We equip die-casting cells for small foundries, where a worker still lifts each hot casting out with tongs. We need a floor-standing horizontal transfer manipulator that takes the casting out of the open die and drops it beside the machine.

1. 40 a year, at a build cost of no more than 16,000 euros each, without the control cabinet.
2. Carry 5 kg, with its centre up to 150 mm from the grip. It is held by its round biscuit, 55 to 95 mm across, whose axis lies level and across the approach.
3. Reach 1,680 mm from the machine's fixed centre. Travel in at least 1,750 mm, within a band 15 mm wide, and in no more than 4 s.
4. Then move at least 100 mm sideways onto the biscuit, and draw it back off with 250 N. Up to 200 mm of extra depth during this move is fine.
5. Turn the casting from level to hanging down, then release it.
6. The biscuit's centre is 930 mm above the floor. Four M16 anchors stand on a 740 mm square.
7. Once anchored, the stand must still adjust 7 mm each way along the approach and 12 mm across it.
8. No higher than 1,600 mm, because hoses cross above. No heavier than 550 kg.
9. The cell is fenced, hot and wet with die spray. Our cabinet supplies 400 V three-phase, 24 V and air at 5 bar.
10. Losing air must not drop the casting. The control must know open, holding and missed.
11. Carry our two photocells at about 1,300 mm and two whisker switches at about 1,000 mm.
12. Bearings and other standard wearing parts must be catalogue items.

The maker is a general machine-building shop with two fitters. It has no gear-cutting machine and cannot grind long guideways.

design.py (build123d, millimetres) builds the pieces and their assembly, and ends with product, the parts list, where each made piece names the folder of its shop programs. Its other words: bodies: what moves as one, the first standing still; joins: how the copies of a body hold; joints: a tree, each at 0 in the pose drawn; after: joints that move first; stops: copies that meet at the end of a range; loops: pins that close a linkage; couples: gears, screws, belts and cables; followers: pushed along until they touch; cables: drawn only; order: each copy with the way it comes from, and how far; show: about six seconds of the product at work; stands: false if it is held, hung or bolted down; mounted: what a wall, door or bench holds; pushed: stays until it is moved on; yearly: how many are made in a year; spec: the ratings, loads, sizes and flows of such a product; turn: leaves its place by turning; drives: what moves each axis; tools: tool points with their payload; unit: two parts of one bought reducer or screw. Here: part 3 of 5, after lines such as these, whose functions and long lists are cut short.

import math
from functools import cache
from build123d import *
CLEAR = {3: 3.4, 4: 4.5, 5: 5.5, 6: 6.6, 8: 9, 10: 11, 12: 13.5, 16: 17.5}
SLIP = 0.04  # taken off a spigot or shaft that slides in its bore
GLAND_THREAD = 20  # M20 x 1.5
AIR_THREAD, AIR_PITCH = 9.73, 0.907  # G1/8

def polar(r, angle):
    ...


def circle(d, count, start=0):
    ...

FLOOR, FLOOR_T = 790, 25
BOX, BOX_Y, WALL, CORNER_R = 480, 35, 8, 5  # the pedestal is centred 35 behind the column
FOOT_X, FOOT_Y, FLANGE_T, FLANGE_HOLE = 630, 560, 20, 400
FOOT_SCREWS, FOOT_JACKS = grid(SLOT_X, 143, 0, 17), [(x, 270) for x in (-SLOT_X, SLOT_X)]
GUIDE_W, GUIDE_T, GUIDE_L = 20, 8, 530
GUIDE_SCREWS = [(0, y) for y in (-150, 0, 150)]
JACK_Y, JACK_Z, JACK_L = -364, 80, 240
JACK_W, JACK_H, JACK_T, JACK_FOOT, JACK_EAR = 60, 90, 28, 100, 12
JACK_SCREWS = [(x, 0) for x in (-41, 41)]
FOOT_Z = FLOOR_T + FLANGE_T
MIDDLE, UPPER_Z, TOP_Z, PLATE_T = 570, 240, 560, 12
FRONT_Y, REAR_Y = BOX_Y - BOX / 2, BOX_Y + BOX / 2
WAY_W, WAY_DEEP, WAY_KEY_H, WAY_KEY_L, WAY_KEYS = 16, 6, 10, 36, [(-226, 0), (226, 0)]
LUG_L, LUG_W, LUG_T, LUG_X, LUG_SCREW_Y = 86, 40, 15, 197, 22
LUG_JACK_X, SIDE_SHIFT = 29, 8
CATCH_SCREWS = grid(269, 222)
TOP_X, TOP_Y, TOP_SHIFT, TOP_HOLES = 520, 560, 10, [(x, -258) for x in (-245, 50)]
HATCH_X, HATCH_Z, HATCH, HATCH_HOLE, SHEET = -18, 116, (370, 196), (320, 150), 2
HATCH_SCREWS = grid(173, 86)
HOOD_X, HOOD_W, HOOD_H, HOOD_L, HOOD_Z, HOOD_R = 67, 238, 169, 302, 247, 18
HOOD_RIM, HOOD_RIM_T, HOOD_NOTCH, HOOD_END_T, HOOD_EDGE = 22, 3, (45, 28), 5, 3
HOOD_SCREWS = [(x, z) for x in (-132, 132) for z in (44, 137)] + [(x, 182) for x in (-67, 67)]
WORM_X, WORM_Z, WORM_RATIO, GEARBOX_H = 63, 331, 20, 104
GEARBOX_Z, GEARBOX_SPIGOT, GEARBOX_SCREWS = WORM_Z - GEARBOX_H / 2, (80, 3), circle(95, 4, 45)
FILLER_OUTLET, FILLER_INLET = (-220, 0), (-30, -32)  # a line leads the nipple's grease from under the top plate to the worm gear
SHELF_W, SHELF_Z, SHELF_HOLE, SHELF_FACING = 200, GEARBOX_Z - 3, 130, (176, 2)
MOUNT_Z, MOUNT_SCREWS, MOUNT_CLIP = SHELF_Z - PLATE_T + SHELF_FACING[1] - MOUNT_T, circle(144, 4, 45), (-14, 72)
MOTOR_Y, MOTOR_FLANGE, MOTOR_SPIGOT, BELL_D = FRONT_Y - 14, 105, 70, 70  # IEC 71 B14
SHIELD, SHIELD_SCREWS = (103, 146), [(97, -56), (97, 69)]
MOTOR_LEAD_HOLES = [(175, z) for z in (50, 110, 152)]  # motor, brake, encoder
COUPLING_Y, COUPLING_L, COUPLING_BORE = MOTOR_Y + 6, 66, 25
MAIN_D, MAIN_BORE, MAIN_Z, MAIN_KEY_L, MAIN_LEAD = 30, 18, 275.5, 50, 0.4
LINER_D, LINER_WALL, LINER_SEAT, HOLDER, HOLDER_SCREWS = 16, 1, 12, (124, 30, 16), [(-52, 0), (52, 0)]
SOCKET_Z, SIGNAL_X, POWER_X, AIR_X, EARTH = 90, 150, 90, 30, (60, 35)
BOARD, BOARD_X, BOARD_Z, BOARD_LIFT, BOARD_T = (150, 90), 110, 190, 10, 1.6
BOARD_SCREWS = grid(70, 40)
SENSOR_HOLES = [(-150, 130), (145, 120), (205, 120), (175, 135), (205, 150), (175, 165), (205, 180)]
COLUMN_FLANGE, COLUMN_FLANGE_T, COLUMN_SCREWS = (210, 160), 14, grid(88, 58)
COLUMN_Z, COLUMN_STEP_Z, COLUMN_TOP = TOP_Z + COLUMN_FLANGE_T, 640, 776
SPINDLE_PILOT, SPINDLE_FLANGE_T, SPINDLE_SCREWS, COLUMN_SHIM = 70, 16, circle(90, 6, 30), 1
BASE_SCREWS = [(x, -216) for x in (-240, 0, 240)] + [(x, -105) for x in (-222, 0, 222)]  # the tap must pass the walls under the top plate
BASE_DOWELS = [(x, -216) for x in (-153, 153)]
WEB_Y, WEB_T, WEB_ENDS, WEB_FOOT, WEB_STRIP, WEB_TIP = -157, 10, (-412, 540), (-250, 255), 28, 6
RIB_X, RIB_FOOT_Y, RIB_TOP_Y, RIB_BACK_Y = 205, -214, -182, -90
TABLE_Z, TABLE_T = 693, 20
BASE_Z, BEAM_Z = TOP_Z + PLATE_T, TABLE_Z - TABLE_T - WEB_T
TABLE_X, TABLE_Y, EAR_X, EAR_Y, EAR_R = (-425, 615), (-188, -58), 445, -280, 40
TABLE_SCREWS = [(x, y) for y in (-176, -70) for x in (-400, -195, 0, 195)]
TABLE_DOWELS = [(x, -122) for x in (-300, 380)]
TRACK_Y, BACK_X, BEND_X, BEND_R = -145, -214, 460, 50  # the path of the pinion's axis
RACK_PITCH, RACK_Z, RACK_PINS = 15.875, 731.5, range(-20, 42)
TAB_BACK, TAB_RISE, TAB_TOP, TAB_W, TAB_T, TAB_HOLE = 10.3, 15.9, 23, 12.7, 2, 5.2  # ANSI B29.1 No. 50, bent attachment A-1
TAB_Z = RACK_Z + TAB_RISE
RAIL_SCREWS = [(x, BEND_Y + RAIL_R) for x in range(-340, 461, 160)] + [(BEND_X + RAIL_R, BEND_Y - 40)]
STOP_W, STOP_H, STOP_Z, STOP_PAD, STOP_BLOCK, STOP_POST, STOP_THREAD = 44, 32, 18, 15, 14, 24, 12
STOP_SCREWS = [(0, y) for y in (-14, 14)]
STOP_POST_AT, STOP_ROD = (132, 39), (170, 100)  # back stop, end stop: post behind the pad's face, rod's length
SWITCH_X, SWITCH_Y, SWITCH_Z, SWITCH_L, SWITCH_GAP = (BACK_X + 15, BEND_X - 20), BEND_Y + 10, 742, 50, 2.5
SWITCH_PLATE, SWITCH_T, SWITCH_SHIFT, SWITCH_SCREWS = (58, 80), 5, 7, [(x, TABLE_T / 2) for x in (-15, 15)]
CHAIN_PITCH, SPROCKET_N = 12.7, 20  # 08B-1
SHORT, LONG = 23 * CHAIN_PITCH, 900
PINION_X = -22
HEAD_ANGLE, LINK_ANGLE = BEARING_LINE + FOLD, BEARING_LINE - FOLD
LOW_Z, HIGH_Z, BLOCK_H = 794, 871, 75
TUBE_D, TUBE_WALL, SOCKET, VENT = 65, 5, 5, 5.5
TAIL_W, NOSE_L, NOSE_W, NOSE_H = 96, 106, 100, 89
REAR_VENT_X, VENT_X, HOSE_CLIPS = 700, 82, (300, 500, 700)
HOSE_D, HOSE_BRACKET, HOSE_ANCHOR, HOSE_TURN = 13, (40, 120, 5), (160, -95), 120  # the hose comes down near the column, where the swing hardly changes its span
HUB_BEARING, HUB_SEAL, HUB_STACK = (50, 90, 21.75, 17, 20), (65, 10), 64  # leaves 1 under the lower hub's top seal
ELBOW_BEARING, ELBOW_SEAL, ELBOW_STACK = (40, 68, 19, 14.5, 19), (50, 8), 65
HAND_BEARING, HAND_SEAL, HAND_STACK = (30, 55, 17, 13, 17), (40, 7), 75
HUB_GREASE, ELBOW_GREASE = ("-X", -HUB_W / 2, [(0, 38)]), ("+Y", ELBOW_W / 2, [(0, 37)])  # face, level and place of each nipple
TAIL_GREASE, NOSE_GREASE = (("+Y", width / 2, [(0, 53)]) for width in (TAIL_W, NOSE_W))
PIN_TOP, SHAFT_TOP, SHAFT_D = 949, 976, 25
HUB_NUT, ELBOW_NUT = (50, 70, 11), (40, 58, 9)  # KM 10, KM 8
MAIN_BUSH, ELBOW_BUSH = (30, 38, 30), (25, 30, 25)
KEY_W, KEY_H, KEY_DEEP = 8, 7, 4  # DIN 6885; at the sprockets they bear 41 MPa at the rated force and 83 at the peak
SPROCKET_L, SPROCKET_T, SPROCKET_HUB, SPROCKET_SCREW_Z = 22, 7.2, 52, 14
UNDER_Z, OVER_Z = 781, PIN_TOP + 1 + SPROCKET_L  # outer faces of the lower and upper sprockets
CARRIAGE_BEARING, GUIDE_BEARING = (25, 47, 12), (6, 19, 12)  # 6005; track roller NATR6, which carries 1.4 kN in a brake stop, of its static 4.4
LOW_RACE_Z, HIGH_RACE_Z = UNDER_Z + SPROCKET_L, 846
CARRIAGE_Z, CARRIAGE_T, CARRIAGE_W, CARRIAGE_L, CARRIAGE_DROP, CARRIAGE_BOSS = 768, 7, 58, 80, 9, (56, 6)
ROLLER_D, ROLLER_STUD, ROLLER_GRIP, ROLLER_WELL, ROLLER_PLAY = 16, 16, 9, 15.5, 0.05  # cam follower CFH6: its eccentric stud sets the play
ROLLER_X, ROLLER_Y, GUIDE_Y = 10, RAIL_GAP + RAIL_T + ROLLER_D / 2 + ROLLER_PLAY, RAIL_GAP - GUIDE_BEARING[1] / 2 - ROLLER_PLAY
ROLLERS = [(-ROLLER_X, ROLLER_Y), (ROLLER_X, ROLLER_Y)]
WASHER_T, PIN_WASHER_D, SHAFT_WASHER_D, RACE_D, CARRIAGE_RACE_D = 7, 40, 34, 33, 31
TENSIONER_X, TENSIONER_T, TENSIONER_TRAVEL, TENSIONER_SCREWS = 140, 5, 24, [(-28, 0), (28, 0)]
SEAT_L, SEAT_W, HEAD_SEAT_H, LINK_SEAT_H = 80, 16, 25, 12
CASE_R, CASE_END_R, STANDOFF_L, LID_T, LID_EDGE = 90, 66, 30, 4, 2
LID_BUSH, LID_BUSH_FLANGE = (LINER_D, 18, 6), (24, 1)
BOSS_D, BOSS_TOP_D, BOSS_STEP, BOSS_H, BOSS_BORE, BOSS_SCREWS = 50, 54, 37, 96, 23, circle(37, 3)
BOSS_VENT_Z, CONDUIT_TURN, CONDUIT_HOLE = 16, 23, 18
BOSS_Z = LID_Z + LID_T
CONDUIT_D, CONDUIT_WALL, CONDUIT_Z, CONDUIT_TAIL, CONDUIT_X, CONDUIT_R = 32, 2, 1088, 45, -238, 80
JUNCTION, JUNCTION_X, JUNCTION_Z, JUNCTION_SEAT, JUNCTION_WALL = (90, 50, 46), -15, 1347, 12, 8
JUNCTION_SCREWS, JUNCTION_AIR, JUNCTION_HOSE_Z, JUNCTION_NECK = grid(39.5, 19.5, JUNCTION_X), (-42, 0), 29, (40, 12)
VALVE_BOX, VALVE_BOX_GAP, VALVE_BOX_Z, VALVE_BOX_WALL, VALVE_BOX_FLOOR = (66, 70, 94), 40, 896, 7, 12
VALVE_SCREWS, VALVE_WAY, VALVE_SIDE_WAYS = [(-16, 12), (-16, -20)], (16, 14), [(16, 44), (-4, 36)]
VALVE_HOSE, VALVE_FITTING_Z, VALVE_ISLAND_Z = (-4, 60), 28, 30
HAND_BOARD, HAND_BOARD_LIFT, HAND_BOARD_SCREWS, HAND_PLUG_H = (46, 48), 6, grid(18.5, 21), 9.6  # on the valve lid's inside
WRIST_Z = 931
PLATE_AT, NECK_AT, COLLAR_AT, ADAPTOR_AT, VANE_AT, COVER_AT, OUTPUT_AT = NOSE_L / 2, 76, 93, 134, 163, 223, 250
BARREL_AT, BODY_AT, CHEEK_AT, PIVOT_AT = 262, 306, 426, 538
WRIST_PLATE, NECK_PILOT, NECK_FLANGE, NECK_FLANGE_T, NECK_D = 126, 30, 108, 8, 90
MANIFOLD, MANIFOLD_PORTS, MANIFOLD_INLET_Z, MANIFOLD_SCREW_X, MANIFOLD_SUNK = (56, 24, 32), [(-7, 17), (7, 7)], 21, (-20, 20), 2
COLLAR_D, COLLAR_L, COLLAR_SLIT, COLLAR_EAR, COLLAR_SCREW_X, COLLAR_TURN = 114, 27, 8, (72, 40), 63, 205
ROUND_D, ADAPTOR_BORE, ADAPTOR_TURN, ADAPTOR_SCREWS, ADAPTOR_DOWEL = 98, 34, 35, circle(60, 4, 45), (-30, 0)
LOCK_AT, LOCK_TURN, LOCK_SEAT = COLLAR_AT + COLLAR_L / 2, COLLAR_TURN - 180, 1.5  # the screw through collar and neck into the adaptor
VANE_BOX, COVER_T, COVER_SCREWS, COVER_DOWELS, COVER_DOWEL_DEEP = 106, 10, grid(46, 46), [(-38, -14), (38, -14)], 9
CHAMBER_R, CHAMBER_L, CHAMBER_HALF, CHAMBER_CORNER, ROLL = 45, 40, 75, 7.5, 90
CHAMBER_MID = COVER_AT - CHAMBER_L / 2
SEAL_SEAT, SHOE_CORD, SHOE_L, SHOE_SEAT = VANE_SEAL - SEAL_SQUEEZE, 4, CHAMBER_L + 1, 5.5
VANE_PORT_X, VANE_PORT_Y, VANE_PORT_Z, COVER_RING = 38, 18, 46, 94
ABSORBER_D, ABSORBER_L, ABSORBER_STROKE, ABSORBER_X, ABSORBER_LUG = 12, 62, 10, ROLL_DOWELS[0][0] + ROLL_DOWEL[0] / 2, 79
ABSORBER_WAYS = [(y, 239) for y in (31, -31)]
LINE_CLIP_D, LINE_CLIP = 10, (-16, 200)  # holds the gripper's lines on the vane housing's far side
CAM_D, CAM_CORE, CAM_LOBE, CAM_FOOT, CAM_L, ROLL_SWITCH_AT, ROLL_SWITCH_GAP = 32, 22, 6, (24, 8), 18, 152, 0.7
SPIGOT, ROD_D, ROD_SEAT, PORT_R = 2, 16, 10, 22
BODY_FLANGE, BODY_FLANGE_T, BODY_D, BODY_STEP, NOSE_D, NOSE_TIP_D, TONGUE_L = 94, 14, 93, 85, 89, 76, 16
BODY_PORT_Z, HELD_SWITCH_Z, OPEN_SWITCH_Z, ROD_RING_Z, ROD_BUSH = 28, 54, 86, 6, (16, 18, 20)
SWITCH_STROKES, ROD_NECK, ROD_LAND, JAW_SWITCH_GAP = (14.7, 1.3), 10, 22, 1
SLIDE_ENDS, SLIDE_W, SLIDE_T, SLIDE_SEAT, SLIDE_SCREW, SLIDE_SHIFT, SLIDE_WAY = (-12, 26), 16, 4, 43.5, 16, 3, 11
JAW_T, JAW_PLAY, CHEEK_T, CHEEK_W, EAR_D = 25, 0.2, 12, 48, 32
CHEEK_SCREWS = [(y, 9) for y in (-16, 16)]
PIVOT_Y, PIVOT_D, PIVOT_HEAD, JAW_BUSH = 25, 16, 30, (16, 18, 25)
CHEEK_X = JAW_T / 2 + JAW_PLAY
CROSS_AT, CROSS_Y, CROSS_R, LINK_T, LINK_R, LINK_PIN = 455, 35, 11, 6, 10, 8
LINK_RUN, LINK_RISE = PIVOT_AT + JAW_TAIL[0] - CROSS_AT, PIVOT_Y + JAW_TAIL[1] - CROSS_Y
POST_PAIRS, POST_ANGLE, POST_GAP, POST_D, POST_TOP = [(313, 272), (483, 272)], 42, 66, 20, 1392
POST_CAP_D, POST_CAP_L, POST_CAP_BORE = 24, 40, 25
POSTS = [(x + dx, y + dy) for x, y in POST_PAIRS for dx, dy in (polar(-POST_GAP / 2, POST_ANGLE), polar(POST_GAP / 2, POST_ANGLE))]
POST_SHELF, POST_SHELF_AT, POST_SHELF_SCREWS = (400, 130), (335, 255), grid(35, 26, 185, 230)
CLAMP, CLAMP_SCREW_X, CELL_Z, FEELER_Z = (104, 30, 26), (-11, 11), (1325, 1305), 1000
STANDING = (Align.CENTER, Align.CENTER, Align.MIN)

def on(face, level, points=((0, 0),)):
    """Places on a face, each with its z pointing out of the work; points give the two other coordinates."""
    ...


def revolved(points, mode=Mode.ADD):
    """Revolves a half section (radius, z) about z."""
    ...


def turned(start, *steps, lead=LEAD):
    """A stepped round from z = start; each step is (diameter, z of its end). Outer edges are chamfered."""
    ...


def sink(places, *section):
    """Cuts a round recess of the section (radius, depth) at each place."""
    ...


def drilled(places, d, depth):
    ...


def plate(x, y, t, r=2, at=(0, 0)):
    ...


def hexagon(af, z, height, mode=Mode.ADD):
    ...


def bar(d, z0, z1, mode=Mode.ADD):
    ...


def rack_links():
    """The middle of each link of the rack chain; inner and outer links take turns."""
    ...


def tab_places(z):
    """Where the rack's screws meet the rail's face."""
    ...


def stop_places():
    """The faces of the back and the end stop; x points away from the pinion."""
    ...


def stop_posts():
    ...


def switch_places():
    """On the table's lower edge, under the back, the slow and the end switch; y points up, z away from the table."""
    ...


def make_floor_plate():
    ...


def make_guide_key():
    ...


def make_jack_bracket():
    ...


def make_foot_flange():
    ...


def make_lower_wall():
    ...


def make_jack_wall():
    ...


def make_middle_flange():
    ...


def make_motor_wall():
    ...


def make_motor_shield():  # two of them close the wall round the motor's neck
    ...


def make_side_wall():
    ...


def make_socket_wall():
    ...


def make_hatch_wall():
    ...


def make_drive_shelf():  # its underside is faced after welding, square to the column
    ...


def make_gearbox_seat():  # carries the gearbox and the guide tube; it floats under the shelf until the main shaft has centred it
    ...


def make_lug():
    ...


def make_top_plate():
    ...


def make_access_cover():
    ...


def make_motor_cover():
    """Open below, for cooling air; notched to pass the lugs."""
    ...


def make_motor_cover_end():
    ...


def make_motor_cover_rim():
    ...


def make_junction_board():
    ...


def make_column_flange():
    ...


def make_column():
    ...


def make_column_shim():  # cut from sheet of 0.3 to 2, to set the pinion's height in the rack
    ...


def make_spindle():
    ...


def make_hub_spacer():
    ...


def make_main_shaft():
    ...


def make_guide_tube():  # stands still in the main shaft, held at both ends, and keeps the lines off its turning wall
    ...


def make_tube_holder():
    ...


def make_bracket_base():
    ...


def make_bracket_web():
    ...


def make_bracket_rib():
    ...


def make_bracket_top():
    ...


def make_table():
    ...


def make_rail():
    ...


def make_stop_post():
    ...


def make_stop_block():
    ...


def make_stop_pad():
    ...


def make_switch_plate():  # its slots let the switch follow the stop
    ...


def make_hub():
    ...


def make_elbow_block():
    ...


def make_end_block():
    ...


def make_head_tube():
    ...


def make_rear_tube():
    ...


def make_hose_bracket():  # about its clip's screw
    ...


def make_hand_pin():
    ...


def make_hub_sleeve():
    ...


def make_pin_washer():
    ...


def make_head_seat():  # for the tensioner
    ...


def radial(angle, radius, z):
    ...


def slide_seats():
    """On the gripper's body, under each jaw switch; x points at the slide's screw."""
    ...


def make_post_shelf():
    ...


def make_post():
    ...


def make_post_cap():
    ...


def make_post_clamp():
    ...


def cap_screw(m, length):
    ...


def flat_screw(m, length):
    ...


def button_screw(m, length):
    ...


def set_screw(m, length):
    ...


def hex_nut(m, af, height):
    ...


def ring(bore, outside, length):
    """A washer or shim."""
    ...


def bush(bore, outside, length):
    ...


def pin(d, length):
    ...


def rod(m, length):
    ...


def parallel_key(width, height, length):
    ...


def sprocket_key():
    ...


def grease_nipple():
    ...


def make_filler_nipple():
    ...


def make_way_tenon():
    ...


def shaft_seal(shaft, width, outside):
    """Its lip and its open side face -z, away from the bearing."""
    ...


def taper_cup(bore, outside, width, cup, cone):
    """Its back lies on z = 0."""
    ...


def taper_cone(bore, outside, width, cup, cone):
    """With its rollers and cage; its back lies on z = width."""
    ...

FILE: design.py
@cache
def lock_nut(thread, outside, height):
    with BuildPart() as p:
        revolved([(thread / 2, 0), (thread / 2 + 5, 0), (outside / 2, 2), (outside / 2, height), (thread / 2, height)])
        with PolarLocations(outside / 2, 4):
            Box(5, 6, 3 * height, mode=Mode.SUBTRACT)
    return p.part


@cache
def standoff(m, af, length, stud):
    with BuildPart() as p:
        hexagon(af, 0, length)
        bar(m, -stud, 0)
        drilled(on("+Z", length), m, min(3 * m, length - 2))
    return p.part


def hub_keyway(bore, z0, z1):
    width, depth = (8, 3.3) if bore > 22 else (6, 2.8) if bore > 17 else (5, 2.3)
    bar(bore, z0, z1, Mode.SUBTRACT)
    with Locations((0, 0, z0)):
        Box(width, bore / 2 + depth, z1 - z0, align=(Align.CENTER, Align.MIN, Align.MIN), mode=Mode.SUBTRACT)


def teeth(count, radius, seat, tip, tip_angle, z, width):
    """A toothed rim with a roller's seat at +y."""
    step, root = 360 / count, math.degrees(2 * math.asin(seat / 2 / radius))
    with BuildSketch(Plane.XY.offset(z), mode=Mode.PRIVATE) as rim:
        with BuildLine():
            for k in range(count):
                a = 90 + k * step
                ThreePointArc(polar(radius, a - root), polar(radius - seat, a), polar(radius, a + root))
                Polyline(polar(radius, a + root), polar(tip, a + tip_angle), polar(tip, a + step - tip_angle), polar(radius, a + step - root))
        make_face()
    extrude(rim.sketch, width, (0, 0, 1))


SPROCKET_R = CHAIN_PITCH / 2 / math.sin(math.pi / SPROCKET_N)


@cache
def sprocket(bore):
    with BuildPart() as p:
        teeth(SPROCKET_N, SPROCKET_R, 4.35, SPROCKET_R + 2.7, 7.6, 0, SPROCKET_T)
        turned(1, (SPROCKET_HUB, SPROCKET_L - 1.5), (bore + 10, SPROCKET_L))
        hub_keyway(bore, 0, SPROCKET_L)
        drilled(on("-X", -SPROCKET_HUB / 2, [(0, SPROCKET_SCREW_Z)]) + on("+Y", SPROCKET_HUB / 2, [(0, SPROCKET_SCREW_Z)]), 6, SPROCKET_HUB / 2 - 5)
    return p.part


def link_plates(places, pitch, height, z, t):
    with BuildSketch(Plane.XY.offset(z), mode=Mode.PRIVATE) as plates:
        with Locations(*places):
            SlotCenterToCenter(pitch, height)
    extrude(plates.sketch, t, (0, 0, 1))


def link_pins(places, pitch, d, z, length):
    with BuildSketch(Plane.XY.offset(z), mode=Mode.PRIVATE) as pins:
        with Locations(*[place * Pos(x, 0) for place in places for x in (-pitch / 2, pitch / 2)]):
            Circle(d / 2)
    extrude(pins.sketch, length, (0, 0, 1))


def roller_chain(turn):
    """An 08B-1 chain on sprockets at x = 0 and SHORT, whose keyways stand at that angle. It is riveted endless in mid-span, so that no clip stands out."""
    run, wrap, step = round(SHORT / CHAIN_PITCH), SPROCKET_N // 2, 360 / SPROCKET_N
    pins = []
    for k in range(2 * (run + wrap)):
        far, s = divmod(k + (90 - turn) % step / step, run + wrap)
        v = Vector(s * CHAIN_PITCH, SPROCKET_R) if s < run else Vector(SHORT, 0) + polar(SPROCKET_R, 90 - (s - run) * step)
        pins.append(Vector(SHORT, 0) - v if far else v)
    links = [Location((a + b) / 2, math.degrees(math.atan2(b.Y - a.Y, b.X - a.X))) for a, b in zip(pins, pins[1:] + pins[:1])]
    with BuildPart() as p:
        link_pins(links[::2], CHAIN_PITCH, 8.51, -3.9, 7.8)
        for side in (-1, 1):
            link_plates(links[::2], CHAIN_PITCH, 11.8, side * 4.8 - 0.9, 1.8)
            link_plates(links[1::2], CHAIN_PITCH, 11, side * 6.5 - 0.8, 1.6)
            link_pins(links[1::2], CHAIN_PITCH, 4.45, side * 7.9 - 0.6, 1.2)
    return p.part


def make_rack():
    """ANSI 50 chain with a bent tab on each outer link."""
    links = rack_links()
    with BuildPart() as p:
        link_pins(links[::2], RACK_PITCH, 10.16, -4.75, 9.5)
        for side in (-1, 1):
            link_plates(links[::2], RACK_PITCH, 15, side * 5.75 - 1, 2)
            link_plates(links[1::2], RACK_PITCH, 13, side * 7.75 - 1, 2)
        link_pins(links[1::2], RACK_PITCH, 5.08, -10, 1.25)
        with Locations(*[place * Pos(0, 0, 6.75) for place in links[1::2]]):
            Box(TAB_W, TAB_BACK, TAB_T, align=(Align.CENTER, Align.MIN, Align.MIN))
            with Locations((0, TAB_BACK - TAB_T / 2, 0)):
                Box(TAB_W, TAB_T, TAB_TOP - 6.75, align=STANDING)
        drilled([place * Pos(0, 0, TAB_T + 1) for place in tab_places(TAB_RISE)], TAB_HOLE, TAB_T + 1)
    return p.part


def make_follower_stud():
    with BuildPart() as p:
        turned(-ROLLER_STUD, (6, 0), (11, 1), (8, 11), (11, 12), lead=0.2)
        hexagon(3, 9, 3, Mode.SUBTRACT)
    return p.part


def make_follower_roller():
    with BuildPart() as p:
        turned(1.1, (ROLLER_D, 12), lead=0.3)
        bar(8.04, 0, 12, Mode.SUBTRACT)
        bar(11.4, 10.9, 12, Mode.SUBTRACT)
    return p.part


def make_guide_roller_inner():  # with its needles and end washers
    bore, _, width = GUIDE_BEARING
    with BuildPart() as p:
        turned(0, (14, 1), (12.5, width - 1), (14, width), lead=0.2)
        bar(bore, 0, width, Mode.SUBTRACT)
    return p.part


def make_guide_roller_outer():
    _, outside, width = GUIDE_BEARING
    with BuildPart() as p:
        turned(0.5, (outside, width - 0.5), lead=0.3)
        bar(12.54, 0, width, Mode.SUBTRACT)
        drilled(on("-Z", 0) + on("+Z", width), 14.4, 1.3)
    return p.part


def make_lid_bush():
    bore, outside, length = LID_BUSH
    with BuildPart() as p:
        turned(0, LID_BUSH_FLANGE, (outside, length), lead=0.3)
        bar(bore + 0.1, 0, length, Mode.SUBTRACT)
    return p.part


def make_shoe_seal():
    with BuildPart() as p:
        Cylinder(SHOE_CORD / 2, SHOE_L)
    return p.part


def make_shock_absorber():
    """Its nose, on z = 0, is the fixed stop."""
    with BuildPart() as p:
        turned(0, (10, 3), (ABSORBER_D, ABSORBER_L), lead=0.4)
        bar(3.3, 0, 8, Mode.SUBTRACT)
        bar(8, 8, 12 + ABSORBER_STROKE, Mode.SUBTRACT)
        hexagon(5, ABSORBER_L - 4, 4, Mode.SUBTRACT)
    return p.part


def make_absorber_plunger():
    with BuildPart() as p:
        turned(0, (3.2, 8 + ABSORBER_STROKE), (7.9, 12 + ABSORBER_STROKE), lead=0.2)
    return p.part


# The geared motor's brake motor, IEC 71 B14: the flange's face on z = 0, the shaft toward +z, the terminal box toward +x
MOTOR_D, MOTOR_BACK, BRAKE_L, COWL_BACK, ENCODER_BACK = 138, -165, 36, -235, -280


def make_motor_housing():
    with BuildPart() as p:
        turned(MOTOR_BACK, (122, -37), (MOTOR_FLANGE, 0), (MOTOR_SPIGOT, 2.5))
        with BuildSketch(Plane.XY.offset(MOTOR_BACK + 8)):
            with PolarLocations(63.5, 24):
                Rectangle(11, 3)
        extrude(amount=115)
        with Locations((83, 0, -95)):
            Box(58, 94, 94)
        bar(66, MOTOR_BACK + 14, -30, Mode.SUBTRACT)
        bar(14.1, MOTOR_BACK, 3, Mode.SUBTRACT)
    return p.part


def make_motor_rotor():
    with BuildPart() as p:
        turned(ENCODER_BACK + 8, (14, MOTOR_BACK + 14.2), (24, MOTOR_BACK + 34), (65, -50), (24, -30.2), (14, 30))
        with Locations((0, 6.5, 17)):
            Box(5, 5, 20)
        bar(62, MOTOR_BACK - 6, MOTOR_BACK - 0.2)  # brake disc
        with Locations((0, 0, COWL_BACK + 16)):
            Cylinder(14, 20)
            with PolarLocations(33, 7):
                Box(44, 3, 20)
    return p.part


def make_motor_brake():
    with BuildPart() as p:
        turned(MOTOR_BACK - BRAKE_L, (87, MOTOR_BACK - 6.2))
        with BuildSketch(Plane.XY.offset(MOTOR_BACK - 7)):
            with PolarLocations(36, 3):
                Circle(4)
        extrude(amount=7)
        bar(25, MOTOR_BACK - BRAKE_L, MOTOR_BACK, Mode.SUBTRACT)
    return p.part


def make_motor_cowl():
    with BuildPart() as p:
        bar(MOTOR_D, COWL_BACK, MOTOR_BACK + 8)
        bar(MOTOR_D - 3, COWL_BACK + 1.5, 0, Mode.SUBTRACT)
        drilled(on("-Z", COWL_BACK, [(0, 0)] + circle(96, 12)), 18, 2)
    return p.part


def make_motor_encoder():
    with BuildPart() as p:
        turned(ENCODER_BACK, (58, COWL_BACK), lead=1)
        bar(14.1, ENCODER_BACK + 6, COWL_BACK, Mode.SUBTRACT)
    return p.part


def make_coupling():
    with BuildPart() as p:
        turned(0, (40, COUPLING_BORE + 1), (37, COUPLING_L - COUPLING_BORE - 1), (40, COUPLING_L))
        hub_keyway(14, 0, COUPLING_BORE - 1)
        hub_keyway(19, COUPLING_L - COUPLING_BORE, COUPLING_L)
    return p.part


# Its worm gearbox, with the coupling's housing: the output's axis is z, the worm lies along y
WORM_D, WHEEL_HUB, WHEEL_HUB_TOP, WHEEL_SCREW_Z = 30, 45, 66, 59

def make_gearbox_case():
    with BuildPart() as p:
        with Locations((15, 0)):
            Box(174, 144, GEARBOX_H)
        fillet(p.edges().filter_by(Axis.Z), 14)
        with Locations(*on("+Y", MOTOR_Y, [(WORM_X, 0)])):
            Cylinder(BELL_D / 2, -MOTOR_Y - 60, align=STANDING)
            Cylinder(MOTOR_FLANGE / 2, 8, align=STANDING)
        sink(on("-Y", MOTOR_Y, [(WORM_X, 0)]), (MOTOR_SPIGOT / 2, 0), (MOTOR_SPIGOT / 2, 3), (26, 3), (26, 80), (9.55, 80), (9.55, 60 - MOTOR_Y))
        with Locations((WORM_X, 0, 0)):
            Cylinder(WORM_D / 2 + 6, 100, rotation=(90, 0, 0), mode=Mode.SUBTRACT)
        bar(2 * WORM_X - WORM_D + 14, -30, 30, Mode.SUBTRACT)
        turned(-GEARBOX_H / 2 - GEARBOX_SPIGOT[1], (GEARBOX_SPIGOT[0] - SLIP, 1 - GEARBOX_H / 2))
        bar(WHEEL_HUB + 0.1, -GEARBOX_H, GEARBOX_H, Mode.SUBTRACT)
        drilled(on("-Z", -GEARBOX_H / 2, GEARBOX_SCREWS), 8, 17)
        drilled(on("+Z", GEARBOX_H / 2, [FILLER_INLET]), 5, GEARBOX_H / 2)
    return p.part


def make_gearbox_wheel():
    with BuildPart() as p:
        turned(MAIN_Z - WORM_Z, (WHEEL_HUB, -29.8), (56, -12), (2 * WORM_X - WORM_D - 1, 12), (56, 29.8), (WHEEL_HUB, WHEEL_HUB_TOP))
        hub_keyway(MAIN_D, -GEARBOX_H, GEARBOX_H)
        drilled(on("-X", -WHEEL_HUB / 2, [(0, WHEEL_SCREW_Z)]), 6, 10)
    return p.part


def make_gearbox_worm():
    tip = COUPLING_Y + COUPLING_L - COUPLING_BORE
    with BuildPart() as p:
        turned(tip, (19, -49.8), (WORM_D, 49.8), (19, 58))
        with Locations((0, 9, tip + 13)):
            Box(6, 6, 20)
    return p.part


@cache
def fitting(thread, stud, af, height, tube):
    """A straight push-in fitting or gland, seated on z = 0."""
    with BuildPart() as p:
        turned(-stud, (thread, 0), (af - 1, height), lead=0.4)
        hexagon(af, 0, 0.3 * height)
        bar(min(tube, thread - 2.5), -stud, height, Mode.SUBTRACT)
        bar(tube, 2, height, Mode.SUBTRACT)
    return p.part


@cache
def elbow(thread, stud, af, rise, reach, tube):
    """A swivelling elbow seated on z = 0, its mouth toward +x."""
    with BuildPart() as p:
        turned(-stud, (thread, 0), (af - 0.5, rise + af / 2), lead=0.4)
        hexagon(af, 0, 4)
        with Locations(Pos(0, 0, rise) * Rot(0, 90, 0)):
            Cylinder(af / 2 - 0.4, reach, align=STANDING)
            Cylinder(tube / 2, reach, align=STANDING, mode=Mode.SUBTRACT)
        bar(min(tube, thread - 2.5) - 0.2, -stud, rise, Mode.SUBTRACT)
    return p.part


@cache
def proximity_switch(m, nose, length):
    """With its lock nut, which seats on z = 0."""
    with BuildPart() as p:
        turned(-nose, (m, length - nose), lead=0.4)
        hexagon(m + 5, 0, 4)
    return p.part


def socket(d, pins):
    """A round panel connector with its keyed insert; the pins stand at these places."""
    with BuildPart() as p:
        turned(-10, (GLAND_THREAD, 0), (d, 24), lead=0.4)
        hexagon(d + 2, 0, 7)
        drilled(on("+Z", 24), d - 4, 14)
        drilled(on("-Z", -10), 14, 10)
        with Locations(*on("+Z", 10, pins)):
            Cylinder(0.75, 8, align=STANDING)
        with Locations((0, d / 2 - 2.3, 10)):
            Box(2, 1.6, 12, align=STANDING)
    return p.part


def cable_tie(d, line_x):
    """Round a tube and the air line on its +x side."""
    with BuildPart() as p:
        with BuildSketch() as band:
            Circle(d / 2 + 1.1)
            with Locations((line_x, 0)):
                Circle(4.3)
            make_hull()
            offset(amount=-1, mode=Mode.SUBTRACT)
        extrude(amount=2, both=True)
        with Locations((-d / 2 - 3, 0)):
            Box(5, 6, 6)
    return p.part


def make_hose_elbow():
    """A cap nut on its mouth grips the hose."""
    with BuildPart() as p:
        add(elbow(GLAND_THREAD, 8, 22, 27, 64, HOSE_D + 0.2))
        with BuildSketch(Plane.YZ.offset(46)):
            with Locations((0, 27)):
                RegularPolygon(12, 6, major_radius=False)
                Circle(9, mode=Mode.SUBTRACT)
        extrude(amount=14)
    return p.part


def make_flow_control():
    with BuildPart() as p:
        add(elbow(5, 4, 8, 12, 18.5, 4.1))
        turned(15.5, (4, 20), (7, 25), lead=0.3)
    return p.part


JAW_SWITCH_NOSE, ROLL_SWITCH_NOSE, ROLL_SWITCH_L = SLIDE_SEAT + SLIDE_T - ROD_D / 2 - JAW_SWITCH_GAP, (ROUND_D - CAM_D) / 2 - 1 - ROLL_SWITCH_GAP, 45


def mouth(z, reach):
    """A push-in mouth for 4 mm tube, toward +x."""
    with Locations(Pos(0, 0, z) * Rot(0, 90, 0)):
        Cylinder(3.6, reach, align=STANDING)
    drilled(on("+X", reach, [(0, z)]), 4.1, reach - 5)


def make_double_elbow():
    with BuildPart() as p:
        add(elbow(5, 4, 8, 16, 18.5, 4.1))
        mouth(7.8, 18.5)
        drilled(on("+X", 18.5, [(0, 7.8)]), 2.3, 18.5)
        bar(2.3, -4, 16, Mode.SUBTRACT)
    return p.part


def make_lock_valve():
    """It lets air out of the cylinder only while its pilot mouth has pressure."""
    with BuildPart() as p:
        add(fitting(5, 4, 9, 32, 4.1))
        turned(11, (12, 25))
        mouth(18, 18.5)
        bar(4.1, 2, 32, Mode.SUBTRACT)
    return p.part


def make_jaw_switch():
    with BuildPart() as p:
        add(proximity_switch(8, JAW_SWITCH_NOSE, 60))
        turned(14, (11, 28), lead=1)
        with Locations(Pos(0, 0, 22) * Rot(0, 90, 0)):
            Cylinder(4, 18, align=STANDING)
    return p.part


def make_earth_lug():
    with BuildPart() as p:
        add(ring(6.4, 12, 0.8))
        with Locations((0, -10, 0)):
            Box(5, 10, 0.8, align=STANDING)
        with Locations(Pos(0, -13, 2.6) * Rot(90, 0, 0)):
            Cylinder(2.5, 9, align=STANDING)
    return p.part


def make_bulkhead():
    with BuildPart() as p:
        turned(-WALL - 12, (12, 0), (13, 16))
        hexagon(17, 0, 5)
        bar(6.1, -WALL - 12, 16, Mode.SUBTRACT)
    return p.part


def make_silencer():
    with BuildPart() as p:
        turned(-6, (AIR_THREAD, 0), (26, 20), lead=1)
        bar(6, -6, 14, Mode.SUBTRACT)
    return p.part


def make_valve_island():
    """Two double-solenoid 5/2 valves on one base, with its foot on z = 0."""
    with BuildPart() as p:
        plate(14, 42, 8, 2, (VALVE_SCREWS[0][0] - 1, -4))
        with Locations((-17, -4, 0)):
            Box(14, 22, 70, align=STANDING)
        with Locations(*[(-4, y, VALVE_ISLAND_Z - 10) for y in (-9.5, 1.5)]):
            Box(14, 10, 50, align=STANDING)
        drilled(on("+Z", 8, VALVE_SCREWS), CLEAR[4], 8)
    return p.part


def clip_eye(d):
    """Where a P-clip holds its line: to the side of its screw, and over its tab."""
    return d / 2 + 7.5, d / 2 + 1.5


@cache
def p_clip(d):
    """Its tab lies on z = 0, the line runs along x."""
    side, rise = clip_eye(d)
    with BuildPart() as p:
        with BuildSketch(Plane.YZ):
            with Locations((side, rise)):
                Circle(rise)
            with Locations((side / 2 - 3, 0.75)):
                Rectangle(side + 6, 1.5)
            with Locations((side, rise)):
                Circle(d / 2 + 0.1, mode=Mode.SUBTRACT)
        extrude(amount=6, both=True)
        drilled(on("+Z", 1.5), CLEAR[5], 1.5)
    return p.part


def sensor_foot():
    plate(36, 22, 4)
    drilled(on("+Z", 4, [(x, 0) for x in CLAMP_SCREW_X]), CLEAR[5], 4)


def make_photocell():
    with BuildPart() as p:
        sensor_foot()
        with Locations((0, 0, 3)):
            Box(12, 22, 12, align=STANDING)
        turned(14, (12, 18), (12.5, 20))
        with Locations((0, 3, 15)):
            Box(12, 28, 26, align=STANDING)
        turned(40, (20, 54), lead=1)
    return p.part


def make_feeler_switch():
    """Its whisker reaches back over the clamp, between the posts."""
    with BuildPart() as p:
        sensor_foot()
        with Locations((0, -3, 3)):
            Box(12, 56, 42, align=STANDING)
        with Locations(Pos(0, 24, 24) * Rot(-90, 0, 0)):
            Cylinder(12, 18, align=STANDING)
        with Locations((0, 32, -150)):
            Cylinder(3.5, 215, align=STANDING)
    return p.part


# ---------------------------------------------------------------- places

def up(z):
    return Pos(0, 0, z)


def within(frames, places):
    """Every place in every frame."""
    return [frame * place for frame in (frames if isinstance(frames, list) else [frames]) for place in places]


def wall_place(side, z):
    """Front, right, rear, left: 0 to 3."""
    return Pos(0, BOX_Y, z) * Rot(0, 0, 90 * side) * Pos(0, WALL - BOX / 2) * Rot(90, 0, 0)


def taper_places(frames, bearing, seal, stack):
    return within(frames, on("-Z", seal[1] + 1 + bearing[2]) + on("+Z", stack - bearing[2]))


def sleeve_places(frames, bearing, seal):
    return within(frames, [up(seal[1] + 1 + bearing[4])])


def key_place(at, d, z, depth=KEY_DEEP):
    return Pos(at) * Location(Plane((0, d / 2 - depth, z), (0, 0, 1), (0, 1, 0)))


def hub_screws(sprockets, d):
    """The heads of the two set screws in each sprocket: one bears on the shaft, one on the key."""
    return within(sprockets, on("-X", (SLIP - d) / 2 - 8, [(0, SPROCKET_SCREW_Z)]) + on("+Y", d / 2 - KEY_DEEP + KEY_H + 8, [(0, SPROCKET_SCREW_Z)]))


ELBOW_AT, TAIL_AT, PINION_AT = Vector(polar(SHORT, HEAD_ANGLE)), Vector(polar(LONG, LINK_ANGLE)), Vector(PINION_X, TRACK_Y)
AXIS_AT, FLIP, TUBE_UP = Vector(), Rot(180, 0, 0), up(BLOCK_H / 2)
PEDESTAL, WALLS = Pos(0, BOX_Y), [wall_place(side, UPPER_Z) for side in range(4)]
LUGS = [PEDESTAL * Rot(0, 0, a) * Pos(x, -BOX / 2, UPPER_Z) for a in (0, 180) for x in (-LUG_X, LUG_X)]
HOLDER_AT, EARTH_AT = up(MOUNT_Z - HOLDER[2]), WALLS[2] * on("-Z", 0, [EARTH])[0]
JACK, JACK_END = Pos(0, JACK_Y, FLOOR_T), FRONT_Y + 28
JACK_NUTS = on("+Y", FRONT_Y + WALL, [(0, JACK_Z)]) + on("-Y", FRONT_Y, [(0, JACK_Z)]) + on("+Y", JACK_Y + JACK_T / 2, [(0, JACK_Z)]) + on("-Y", JACK_Y - JACK_T / 2, [(0, JACK_Z)])
HOOD, HATCH_AT = WALLS[0] * Pos(HOOD_X, HOOD_Z - UPPER_Z, WALL), WALLS[3] * Pos(HATCH_X, HATCH_Z, WALL)
PCB = WALLS[2] * Pos(BOARD_X, BOARD_Z, -BOARD_LIFT) * Rot(0, 180, 0)
WORM = Pos(WORM_X, 0, WORM_Z) * Rot(-90, 0, 0)
MOTOR = WORM * up(MOTOR_Y)
SHIELDS = within(WALLS[0] * Pos(WORM_X, WORM_Z - UPPER_Z, WALL), [up(0), up(SHEET) * Rot(0, 180, 0)])
SHIELD_HEADS = within(SHIELDS[0], on("+Z", SHEET, [(side * x, y) for side in (-1, 1) for x, y in SHIELD_SCREWS]))
STOPS, STOP_POSTS = within(up(TABLE_Z), stop_places()), within(up(TABLE_Z), stop_posts())
SWITCH_PLATES, SWITCH_REACH = within(up(TABLE_Z - TABLE_T), switch_places()), CARRIAGE_L + SHEET + SWITCH_GAP
SWITCH_HOLES = within(SWITCH_PLATES, [Pos(0, SWITCH_Z - TABLE_Z + TABLE_T)])
SWITCHES = [hole * up(SWITCH_L + SWITCH_REACH - edge) for hole, edge in zip(SWITCH_HOLES, [TABLE_Y[1] - TRACK_Y] * 2 + [TABLE_X[1] - BEND_X - BEND_R])]
PAIRS = [Pos(at) * Rot(0, 0, POST_ANGLE) for at in POST_PAIRS]
CLAMPS = [pair * up(z) for pair, z in zip(PAIRS, CELL_Z)] + [pair * up(FEELER_Z) for pair in PAIRS]
CELLS, FEELERS = within(CLAMPS[:2], on("-Y", -CLAMP[1] / 2)), within(CLAMPS[2:], [on("+Y", CLAMP[1] / 2)[0] * Rot(0, 0, 180)])

HEAD, REAR = Location((0, 0, HIGH_Z), HEAD_ANGLE), Location((0, 0, LOW_Z), LINK_ANGLE)
LINK, HAND = Pos(ELBOW_AT) * REAR, Pos(TAIL_AT) * HEAD
ELBOW, NOSE, ENDS = HEAD * Pos(SHORT, 0), HAND * Pos(SHORT, 0), within([REAR, LINK], [Pos(LONG, 0)])
CAPS, CASE = [HAND * up(BLOCK_H), NOSE * up(NOSE_H)], HEAD * up(BLOCK_H)
BOSS = Location((0, 0, BOSS_Z), HEAD_ANGLE + CONDUIT_TURN)
TIE = BOSS * Pos(CONDUIT_X + CONDUIT_R, 0, CONDUIT_Z + CONDUIT_R - BOSS_Z) * Rot(0, 135, 0) * Pos(CONDUIT_R, 0)
JUNCTION_AT = BOSS * Pos(CONDUIT_X, 0, JUNCTION_Z - BOSS_Z)
HOSE_ELBOW = JUNCTION_AT * on("-X", JUNCTION_X - JUNCTION[0] / 2, [(0, JUNCTION_HOSE_Z)])[0] * Rot(0, 0, 180)
ANCHOR = REAR * TUBE_UP * Pos(*HOSE_ANCHOR, TUBE_D / 2)
LINK_CLIPS = [ANCHOR * Location((0, 0, HOSE_BRACKET[2]), HOSE_TURN), *within(REAR * TUBE_UP, on("-Y", -TUBE_D / 2, [(x, 0) for x in HOSE_CLIPS]))]
CLIPS = [on("-Z", MOUNT_Z - STANDOFF_L, [MOUNT_CLIP])[0] * Rot(0, 0, -90), *LINK_CLIPS]
PINION = Pos(PINION_AT)
CARRIAGE = PINION * up(CARRIAGE_Z)
FOLLOWERS, GUIDE_ROLLER = within(CARRIAGE, on("-Z", -CARRIAGE_DROP, ROLLERS)), CARRIAGE * Pos(0, GUIDE_Y) * FLIP
DOG_AT = CARRIAGE * Pos(0, CARRIAGE_L) * Rot(90, 180, 0)
MAIN_SPROCKET = up(OVER_Z) * FLIP * Rot(0, 0, 180)
SPROCKETS = [Pos(ELBOW_AT) * up(UNDER_Z), Pos(ELBOW_AT) * MAIN_SPROCKET, PINION * up(UNDER_Z)]
SEATS = [HEAD * TUBE_UP * Pos(TENSIONER_X, 0, TUBE_D / 2), LINK * TUBE_UP * FLIP * Pos(TENSIONER_X, 0, TUBE_D / 2)]
TENSIONERS = [SEATS[0] * up(HEAD_SEAT_H), SEATS[1] * up(LINK_SEAT_H)]
NIPPLES = [frame * on(*nipple)[0] for frame, nipple in ((REAR, HUB_GREASE), (HEAD, HUB_GREASE), (ELBOW, ELBOW_GREASE), (HAND, TAIL_GREASE), (NOSE, NOSE_GREASE))]
FILLER_ENDS = on("-Z", TOP_Z - PLATE_T, [FILLER_OUTLET]) + on("+Z", WORM_Z + GEARBOX_H / 2, [FILLER_INLET])
RACES_AT = within(PINION, [up(LOW_RACE_Z), up(HIGH_RACE_Z)])

SIDEWAYS = Rot(0, -90, 0)  # x up or along the wrist, y as before
VALVES = HAND * Pos(-TAIL_W / 2 - VALVE_BOX_GAP, 0, VALVE_BOX_Z - HIGH_Z) * SIDEWAYS
LINE_BUSHES = [BOSS * on("-X", 8 - BOSS_D / 2, [(0, BOSS_VENT_Z)])[0], *within(VALVES, on("-Z", 7, [VALVE_WAY]) + on("+Y", VALVE_BOX[1] / 2 - 7, VALVE_SIDE_WAYS))]
HAND_PCB = VALVES * up(VALVE_BOX[2] - HAND_BOARD_LIFT) * FLIP
WRIST = NOSE * Location(Plane((0, 0, WRIST_Z - HIGH_Z), (0, 1, 0), (1, 0, 0)))
BLOCK = WRIST * Pos(0, WRIST_PLATE / 2, PLATE_AT)
COLLAR, ADAPTOR = WRIST * Location((0, 0, COLLAR_AT), COLLAR_TURN), WRIST * Rot(0, 0, ADAPTOR_TURN)
LOCK_SCREW = WRIST * radial(LOCK_TURN, COLLAR_D / 2 - LOCK_SEAT, LOCK_AT)[0]
ROLL_SWITCHES = [ADAPTOR * radial(angle, ROUND_D / 2 - 1, ROLL_SWITCH_AT)[0] for angle in (0, -ROLL)]
VANE = WRIST * Location((0, 0, CHAMBER_MID), -ROLL / 2)
ABSORBERS, LINE_CLIP_AT = within(WRIST, on("+X", ABSORBER_X, ABSORBER_WAYS)), WRIST * on("+X", VANE_BOX / 2, [LINE_CLIP])[0]
VANE_ELBOWS = [place * Rot(0, 0, 90) for place in within(WRIST, on("+Y", VANE_BOX / 2, [(x, VANE_AT + VANE_PORT_Z) for x in (-VANE_PORT_X, VANE_PORT_X)]))]
CLOSE_PORT, OPEN_PORT = within(WRIST, on("+X", ROUND_D / 2 - 1, [(0, (OUTPUT_AT + BARREL_AT) / 2)]) + on("+Y", BODY_D / 2 - 1, [(0, BODY_AT + BODY_PORT_Z)]))
BLOCK_FITTINGS = within(BLOCK, on("+X", MANIFOLD[0] / 2, [(y, MANIFOLD_INLET_Z) for _, y in MANIFOLD_PORTS]) + on("+Z", MANIFOLD[2], MANIFOLD_PORTS))
LOCK_VALVE = CLOSE_PORT * Rot(0, 0, 180)
SLIDES = within(WRIST * up(BODY_AT), [seat.location for seat in slide_seats()])
JAW_SWITCHES = [slide * Location((0, 0, SLIDE_T), turn) for slide, turn in zip(SLIDES, (90, -90))]  # their leads trail behind as the wrist rolls
GRIP = WRIST * SIDEWAYS
HALVES = [GRIP, GRIP * FLIP]
JAWS = within(HALVES, [Pos(PIVOT_AT, PIVOT_Y, -JAW_T / 2)])
JAW_LINKS = within(HALVES, [Location((CROSS_AT, CROSS_Y), math.degrees(math.atan2(LINK_RISE, LINK_RUN)))])
PIVOTS = within(GRIP, on("+Z", CHEEK_X + CHEEK_T, [(PIVOT_AT, y) for y in (PIVOT_Y, -PIVOT_Y)]))
CHEEK_HEADS, CHEEK_NUTS = (within(half, on("+Z", CHEEK_X + CHEEK_T, [(CHEEK_AT + x, y) for y, x in CHEEK_SCREWS])) for half in HALVES)
GUARDS = within(HALVES, [Pos(CHEEK_AT, 0, CHEEK_X + CHEEK_T)])

if __name__ == "__main__":
    assembly = Compound(children=[
        Location() * make_floor_plate(),  # Floor plate-1
        PEDESTAL * up(FLOOR_T) * make_guide_key(),  # Guide key-1
        *[place * flat_screw(6, 16) for place in within(PEDESTAL, on("+Z", FLOOR_T + GUIDE_T, GUIDE_SCREWS))],  # Guide screw
        PEDESTAL * up(FLOOR_T) * make_foot_flange(),  # Foot flange-1
        wall_place(0, FOOT_Z) * make_jack_wall(),  # Jack wall-1
        *[wall_place(side, FOOT_Z) * make_lower_wall() for side in (1, 2, 3)],  # Lower wall
        PEDESTAL * up(UPPER_Z - FLANGE_T) * make_middle_flange(),  # Middle flange-1
        *[place * ring(17, 30, 3) for place in on("+Z", FOOT_Z, FOOT_SCREWS)],  # Foot washer
        *[place * cap_screw(16, 45) for place in on("+Z", FOOT_Z + 3, FOOT_SCREWS)],  # Foot screw
        JACK * make_jack_bracket(),  # Jack bracket-1
        *[place * cap_screw(8, 25) for place in within(JACK, on("+Z", JACK_EAR, JACK_SCREWS))],  # Jack screw
        on("+Y", JACK_END, [(0, JACK_Z)])[0] * rod(16, JACK_L),  # Jack rod-1
        *[place * hex_nut(16, 24, 14.8) for place in JACK_NUTS],  # Jack nut
        JACK_NUTS[1] * up(14.8) * hex_nut(16, 24, 48),  # Coupling nut-1
        *[place * make_way_tenon() for place in within(PEDESTAL, on("+Z", UPPER_Z - WAY_DEEP, WAY_KEYS))],  # Way tenon
        *[place * cap_screw(5, 12) for place in within(PEDESTAL, on("+Z", UPPER_Z - WAY_DEEP + 4, WAY_KEYS))],  # Way screw
        *[place * ring(17, 30, 3) for place in within(PEDESTAL, on("+Z", UPPER_Z, CATCH_SCREWS))],  # Catch washer
        *[place * cap_screw(16, 20) for place in within(PEDESTAL, on("+Z", UPPER_Z + 3, CATCH_SCREWS))],  # Catch screw

        WALLS[0] * make_motor_wall(),  # Motor wall-1
        WALLS[1] * make_side_wall(),  # Side wall-1
        WALLS[2] * make_socket_wall(),  # Socket wall-1
        WALLS[3] * make_hatch_wall(),  # Hatch wall-1
        up(SHELF_Z - PLATE_T) * make_drive_shelf(),  # Drive shelf-1
        up(TOP_Z - PLATE_T) * make_top_plate(),  # Top plate-1
        on("-X", -TOP_X / 2, [(0, TOP_Z - PLATE_T / 2)])[0] * make_filler_nipple(),  # Filler nipple-1
        *[place * fitting(5, 4, 8, 16.7, 4.1) for place in FILLER_ENDS],  # Filler fitting
        *[place * make_lug() for place in LUGS],  # Lug
        *[place * ring(17, 30, 3) for place in within(LUGS, on("+Z", LUG_T, [(0, -LUG_SCREW_Y)]))],  # Lug washer
        *[place * cap_screw(16, 35) for place in within(LUGS, on("+Z", LUG_T + 3, [(0, -LUG_SCREW_Y)]))],  # Lug screw
        *[place * set_screw(8, 16) for place in within(LUGS, on("+Z", 16, [(LUG_JACK_X, -LUG_SCREW_Y)]))],  # Lug set screw
        HATCH_AT * make_access_cover(),  # Access cover-1
        *[place * button_screw(5, 10) for place in within(HATCH_AT, on("+Z", SHEET, HATCH_SCREWS))],  # Access screw
        HOOD * make_motor_cover_rim(),  # Motor cover rim-1
        HOOD * up(HOOD_RIM_T) * make_motor_cover(),  # Motor cover-1
        HOOD * up(HOOD_RIM_T + HOOD_L - HOOD_END_T) * make_motor_cover_end(),  # Motor cover end-1
        *[place * cap_screw(5, 10) for place in within(HOOD, on("+Z", HOOD_RIM_T, HOOD_SCREWS))],  # Motor cover screw
        PCB * make_junction_board(),  # Junction board-1
        *[place * standoff(3, 5.5, BOARD_LIFT, 6) for place in within(PCB, on("+Z", -BOARD_LIFT, BOARD_SCREWS))],  # Board standoff
        *[place * cap_screw(3, 6) for place in within(PCB, on("+Z", BOARD_T, BOARD_SCREWS))],  # Board screw
        WALLS[2] * Pos(POWER_X, SOCKET_Z, WALL) * socket(23, circle(10, 4)),  # Power socket-1
        WALLS[2] * Pos(SIGNAL_X, SOCKET_Z, WALL) * socket(27, circle(4.5, 3) + circle(11, 9) + circle(17.5, 14)),  # Signal socket-1
        WALLS[2] * Pos(AIR_X, SOCKET_Z, WALL) * make_bulkhead(),  # Air inlet-1
        EARTH_AT * ring(6.4, 11, 0.7),  # Earth washer-1
        EARTH_AT * up(0.7) * make_earth_lug(),  # Earth lug-1
        EARTH_AT * up(1.5) * cap_screw(6, 8),  # Earth screw-1
        *[place * fitting(16, 8, 20, 20, 7.2) for place in within(WALLS[0], on("-Z", 0, MOTOR_LEAD_HOLES)) + on("-Z", TOP_Z - PLATE_T, SENSOR_HOLES)],  # Cable gland

        MOTOR * make_motor_housing(),  # Motor housing-1
        MOTOR * make_motor_rotor(),  # Motor rotor-1
        MOTOR * make_motor_brake(),  # Motor brake-1
        MOTOR * make_motor_cowl(),  # Motor cowl-1
        MOTOR * make_motor_encoder(),  # Motor encoder-1
        *[place * make_motor_shield() for place in SHIELDS],  # Motor shield
        *[place * button_screw(5, 8) for place in SHIELD_HEADS],  # Shield screw
        WORM * up(COUPLING_Y) * make_coupling(),  # Coupling-1
        up(WORM_Z) * make_gearbox_case(),  # Gearbox case-1
        WORM * make_gearbox_worm(),  # Gearbox worm-1
        up(WORM_Z) * make_gearbox_wheel(),  # Gearbox wheel-1
        up(MOUNT_Z) * make_gearbox_seat(),  # Gearbox seat-1
        *[place * ring(8.4, 16, 1.6) for place in on("-Z", MOUNT_Z, MOUNT_SCREWS)],  # Seat washer
        *[place * cap_screw(8, 20) for place in on("-Z", MOUNT_Z - 1.6, MOUNT_SCREWS)],  # Seat screw
        *[place * ring(8.4, 16, 1.6) for place in on("-Z", MOUNT_Z, GEARBOX_SCREWS)],  # Gearbox washer
        *[place * cap_screw(8, 40) for place in on("-Z", MOUNT_Z - 1.6, GEARBOX_SCREWS)],  # Gearbox screw
        on("-X", (SLIP - MAIN_D) / 2 - 8, [(0, WORM_Z + WHEEL_SCREW_Z)])[0] * set_screw(6, 8),  # Wheel set screw-1
        up(MAIN_Z) * make_main_shaft(),  # Main shaft-1
        key_place(AXIS_AT, MAIN_D, WORM_Z) * parallel_key(KEY_W, KEY_H, MAIN_KEY_L),  # Wheel key-1
        key_place(AXIS_AT, MAIN_D, OVER_Z - SPROCKET_L / 2) * sprocket_key(),  # Main key-1
        up(PIN_TOP) * ring(MAIN_D, 42, 1),  # Main shim-1
        MAIN_SPROCKET * sprocket(MAIN_D),  # Main sprocket-1
        *[place * set_screw(6, 8) for place in hub_screws(MAIN_SPROCKET, MAIN_D)],  # Main set screw
        HOLDER_AT * make_tube_holder(),  # Tube holder-1
        *[place * cap_screw(5, 25) for place in within(HOLDER_AT, on("-Z", 0, HOLDER_SCREWS))],  # Holder screw
        HOLDER_AT * up(HOLDER[2] - LINER_SEAT) * make_guide_tube(),  # Guide tube-1
        HOLDER_AT * on("-Y", -LINER_D / 2 - 8, [(0, HOLDER[2] - LINER_SEAT / 2)])[0] * set_screw(6, 8),  # Holder set screw-1
        CLIPS[0] * up(-STANDOFF_L) * standoff(5, 8, STANDOFF_L, 8),  # Clip standoff-1

        up(TOP_Z) * make_column_flange(),  # Column flange-1
        up(COLUMN_Z) * make_column(),  # Column-1
        *[place * ring(13, 24, 2.5) for place in on("+Z", COLUMN_Z, COLUMN_SCREWS)],  # Column washer
        *[place * cap_screw(12, 30) for place in on("+Z", COLUMN_Z + 2.5, COLUMN_SCREWS)],  # Column screw
        up(COLUMN_TOP - COLUMN_SHIM) * make_column_shim(),  # Column shim-1
        up(COLUMN_TOP) * make_spindle(),  # Spindle-1
        *[place * cap_screw(8, 20) for place in on("+Z", COLUMN_TOP + SPINDLE_FLANGE_T - 9, SPINDLE_SCREWS)],  # Spindle screw
        up(PIN_TOP - MAIN_BUSH[2]) * bush(*MAIN_BUSH),  # Main bush-1
        up(LOW_Z + HUB_STACK) * make_hub_spacer(),  # Hub spacer-1
        up(HIGH_Z + HUB_STACK) * lock_nut(*HUB_NUT),  # Hub nut-1

        up(TOP_Z) * make_bracket_base(),  # Bracket base-1
        Pos(0, WEB_Y + WEB_T / 2, BASE_Z) * Rot(90, 0, 0) * make_bracket_web(),  # Bracket web-1
        *[Location(Plane((x - WEB_T / 2, WEB_Y, BASE_Z), (0, 1, 0), (1, 0, 0))) * make_bracket_rib() for x in (-RIB_X, RIB_X)],  # Bracket rib
        up(BEAM_Z) * make_bracket_top(),  # Bracket top-1
        *[place * ring(10.5, 20, 2) for place in on("+Z", BASE_Z, BASE_SCREWS)],  # Bracket washer
        *[place * cap_screw(10, 25) for place in on("+Z", BASE_Z + 2, BASE_SCREWS)],  # Bracket screw
        *[place * pin(8, 24) for place in on("+Z", TOP_Z - PLATE_T, BASE_DOWELS)],  # Bracket dowel
        up(TABLE_Z - TABLE_T) * make_table(),  # Table-1
        *[place * cap_screw(8, 30) for place in on("+Z", TABLE_Z, TABLE_SCREWS)],  # Table screw
        *[place * pin(8, 24) for place in on("+Z", BEAM_Z, TABLE_DOWELS)],  # Table dowel
        up(TABLE_Z) * make_rail(),  # Rail-1
        *[place * cap_screw(6, 25) for place in on("-Z", TABLE_Z - TABLE_T + 7, RAIL_SCREWS)],  # Rail screw
        up(RACK_Z) * make_rack(),  # Rack chain-1

        *[place * button_screw(4, 10) for place in within(tab_places(TAB_Z), [up(TAB_T)])],  # Rack screw
        *[place * make_stop_post() for place in STOP_POSTS],  # Stop post
        *[place * cap_screw(6, 45) for place in within(STOP_POSTS, on("+Z", STOP_H, STOP_SCREWS))],  # Stop screw
        *[place * make_stop_block() for place in within(STOPS, [Pos(STOP_PAD + STOP_BLOCK / 2, 0)])],  # Stop block
        *[place * make_stop_pad() for place in within(STOPS, on("+X", 0, [(0, STOP_Z)]))],  # Stop pad
        STOPS[0] * on("-X", STOP_PAD + STOP_BLOCK - STOP_THREAD, [(0, STOP_Z)])[0] * rod(10, STOP_ROD[0]),  # Back stop rod-1
        STOPS[1] * on("-X", STOP_PAD + STOP_BLOCK - STOP_THREAD, [(0, STOP_Z)])[0] * rod(10, STOP_ROD[1]),  # End stop rod-1
        *[place * hex_nut(10, 16, 8.4) for place in within(STOP_POSTS, on("-X", -STOP_POST / 2, [(0, STOP_Z)]) + on("+X", STOP_POST / 2, [(0, STOP_Z)]))],  # Stop nut
        *[place * make_switch_plate() for place in SWITCH_PLATES],  # Switch plate
        *[place * cap_screw(5, 16) for place in within(SWITCH_PLATES, on("+Z", SWITCH_T, SWITCH_SCREWS))],  # Switch screw
        *[place * rod(12, SWITCH_L) for place in SWITCHES],  # End switch
        *[place * hex_nut(12, 18, 6) for place in within(SWITCH_HOLES, [up(SWITCH_T)])],  # Switch nut

        Pos(*POST_SHELF_AT, TOP_Z) * make_post_shelf(),  # Post shelf-1
        *[place * ring(10.5, 20, 2) for place in on("+Z", BASE_Z, POST_SHELF_SCREWS)],  # Post shelf washer
        *[place * cap_screw(10, 25) for place in on("+Z", BASE_Z + 2, POST_SHELF_SCREWS)],  # Post shelf screw
        *[place * make_post() for place in on("+Z", BASE_Z, POSTS)],  # Post
        *[place * cap_screw(10, 30) for place in on("-Z", TOP_Z, POSTS)],  # Post screw
        *[place * make_post_cap() for place in on("+Z", POST_TOP - POST_CAP_L, POSTS)],  # Post cap
        *[place * make_post_clamp() for place in CLAMPS],  # Post clamp
        *[place * set_screw(6, 10) for place in within(CLAMPS, on("+X", (POST_GAP + POST_D) / 2 + 10) + on("-X", -(POST_GAP + POST_D) / 2 - 10))],  # Clamp set screw
        *[place * make_photocell() for place in CELLS],  # Photocell
        *[place * make_feeler_switch() for place in FEELERS],  # Feeler switch
        *[place * cap_screw(5, 12) for place in within(CELLS + FEELERS, on("+Z", 4, [(x, 0) for x in CLAMP_SCREW_X]))],  # Sensor screw

        *[place * make_hub() for place in (REAR, HEAD)],  # Hub
        *[place * taper_cup(*HUB_BEARING) for place in taper_places([REAR, HEAD], HUB_BEARING, HUB_SEAL, HUB_STACK)],  # Hub cup
        *[place * taper_cone(*HUB_BEARING) for place in taper_places([REAR, HEAD], HUB_BEARING, HUB_SEAL, HUB_STACK)],  # Hub cone
        *[place * make_hub_sleeve() for place in sleeve_places([REAR, HEAD], HUB_BEARING, HUB_SEAL)],  # Hub sleeve
        *[place * shaft_seal(*HUB_SEAL, HUB_BEARING[1]) for place in (REAR, HEAD, REAR * up(BLOCK_H) * FLIP)],  # Hub seal
        *[place * grease_nipple() for place in NIPPLES],  # Grease nipple
        REAR * TUBE_UP * make_rear_tube(),  # Rear tube-1
        ANCHOR * make_hose_bracket(),  # Hose bracket-1
        *[place * p_clip(HOSE_D) for place in CLIPS],  # Hose clip
        *[place * button_screw(5, 8) for place in within(CLIPS, [up(1.5)])],  # Hose clip screw
        *[place * make_end_block() for place in ENDS],  # End block
        *[place * make_hand_pin() for place in within(ENDS, [up(BLOCK_H)])],  # Hand pin
        *[place * make_pin_washer() for place in within(ENDS, on("-Z", 0) + on("+Z", HIGH_Z + HAND_STACK - LOW_Z))],  # Pin washer
        *[place * flat_screw(10, 25) for place in within(ENDS, on("-Z", -WASHER_T) + on("+Z", HIGH_Z + HAND_STACK - LOW_Z + WASHER_T))],  # Pin screw

        HEAD * TUBE_UP * make_head_tube(),  # Head tube-1
        SEATS[0] * make_head_seat(),  # Head seat-1
        ELBOW * make_elbow_block(),  # Elbow block-1
        *[place * taper_cup(*ELBOW_BEARING) for place in taper_places(ELBOW, ELBOW_BEARING, ELBOW_SEAL, ELBOW_STACK)],  # Elbow cup
        *[place * taper_cone(*ELBOW_BEARING) for place in taper_places(ELBOW, ELBOW_BEARING, ELBOW_SEAL, ELBOW_STACK)],  # Elbow cone
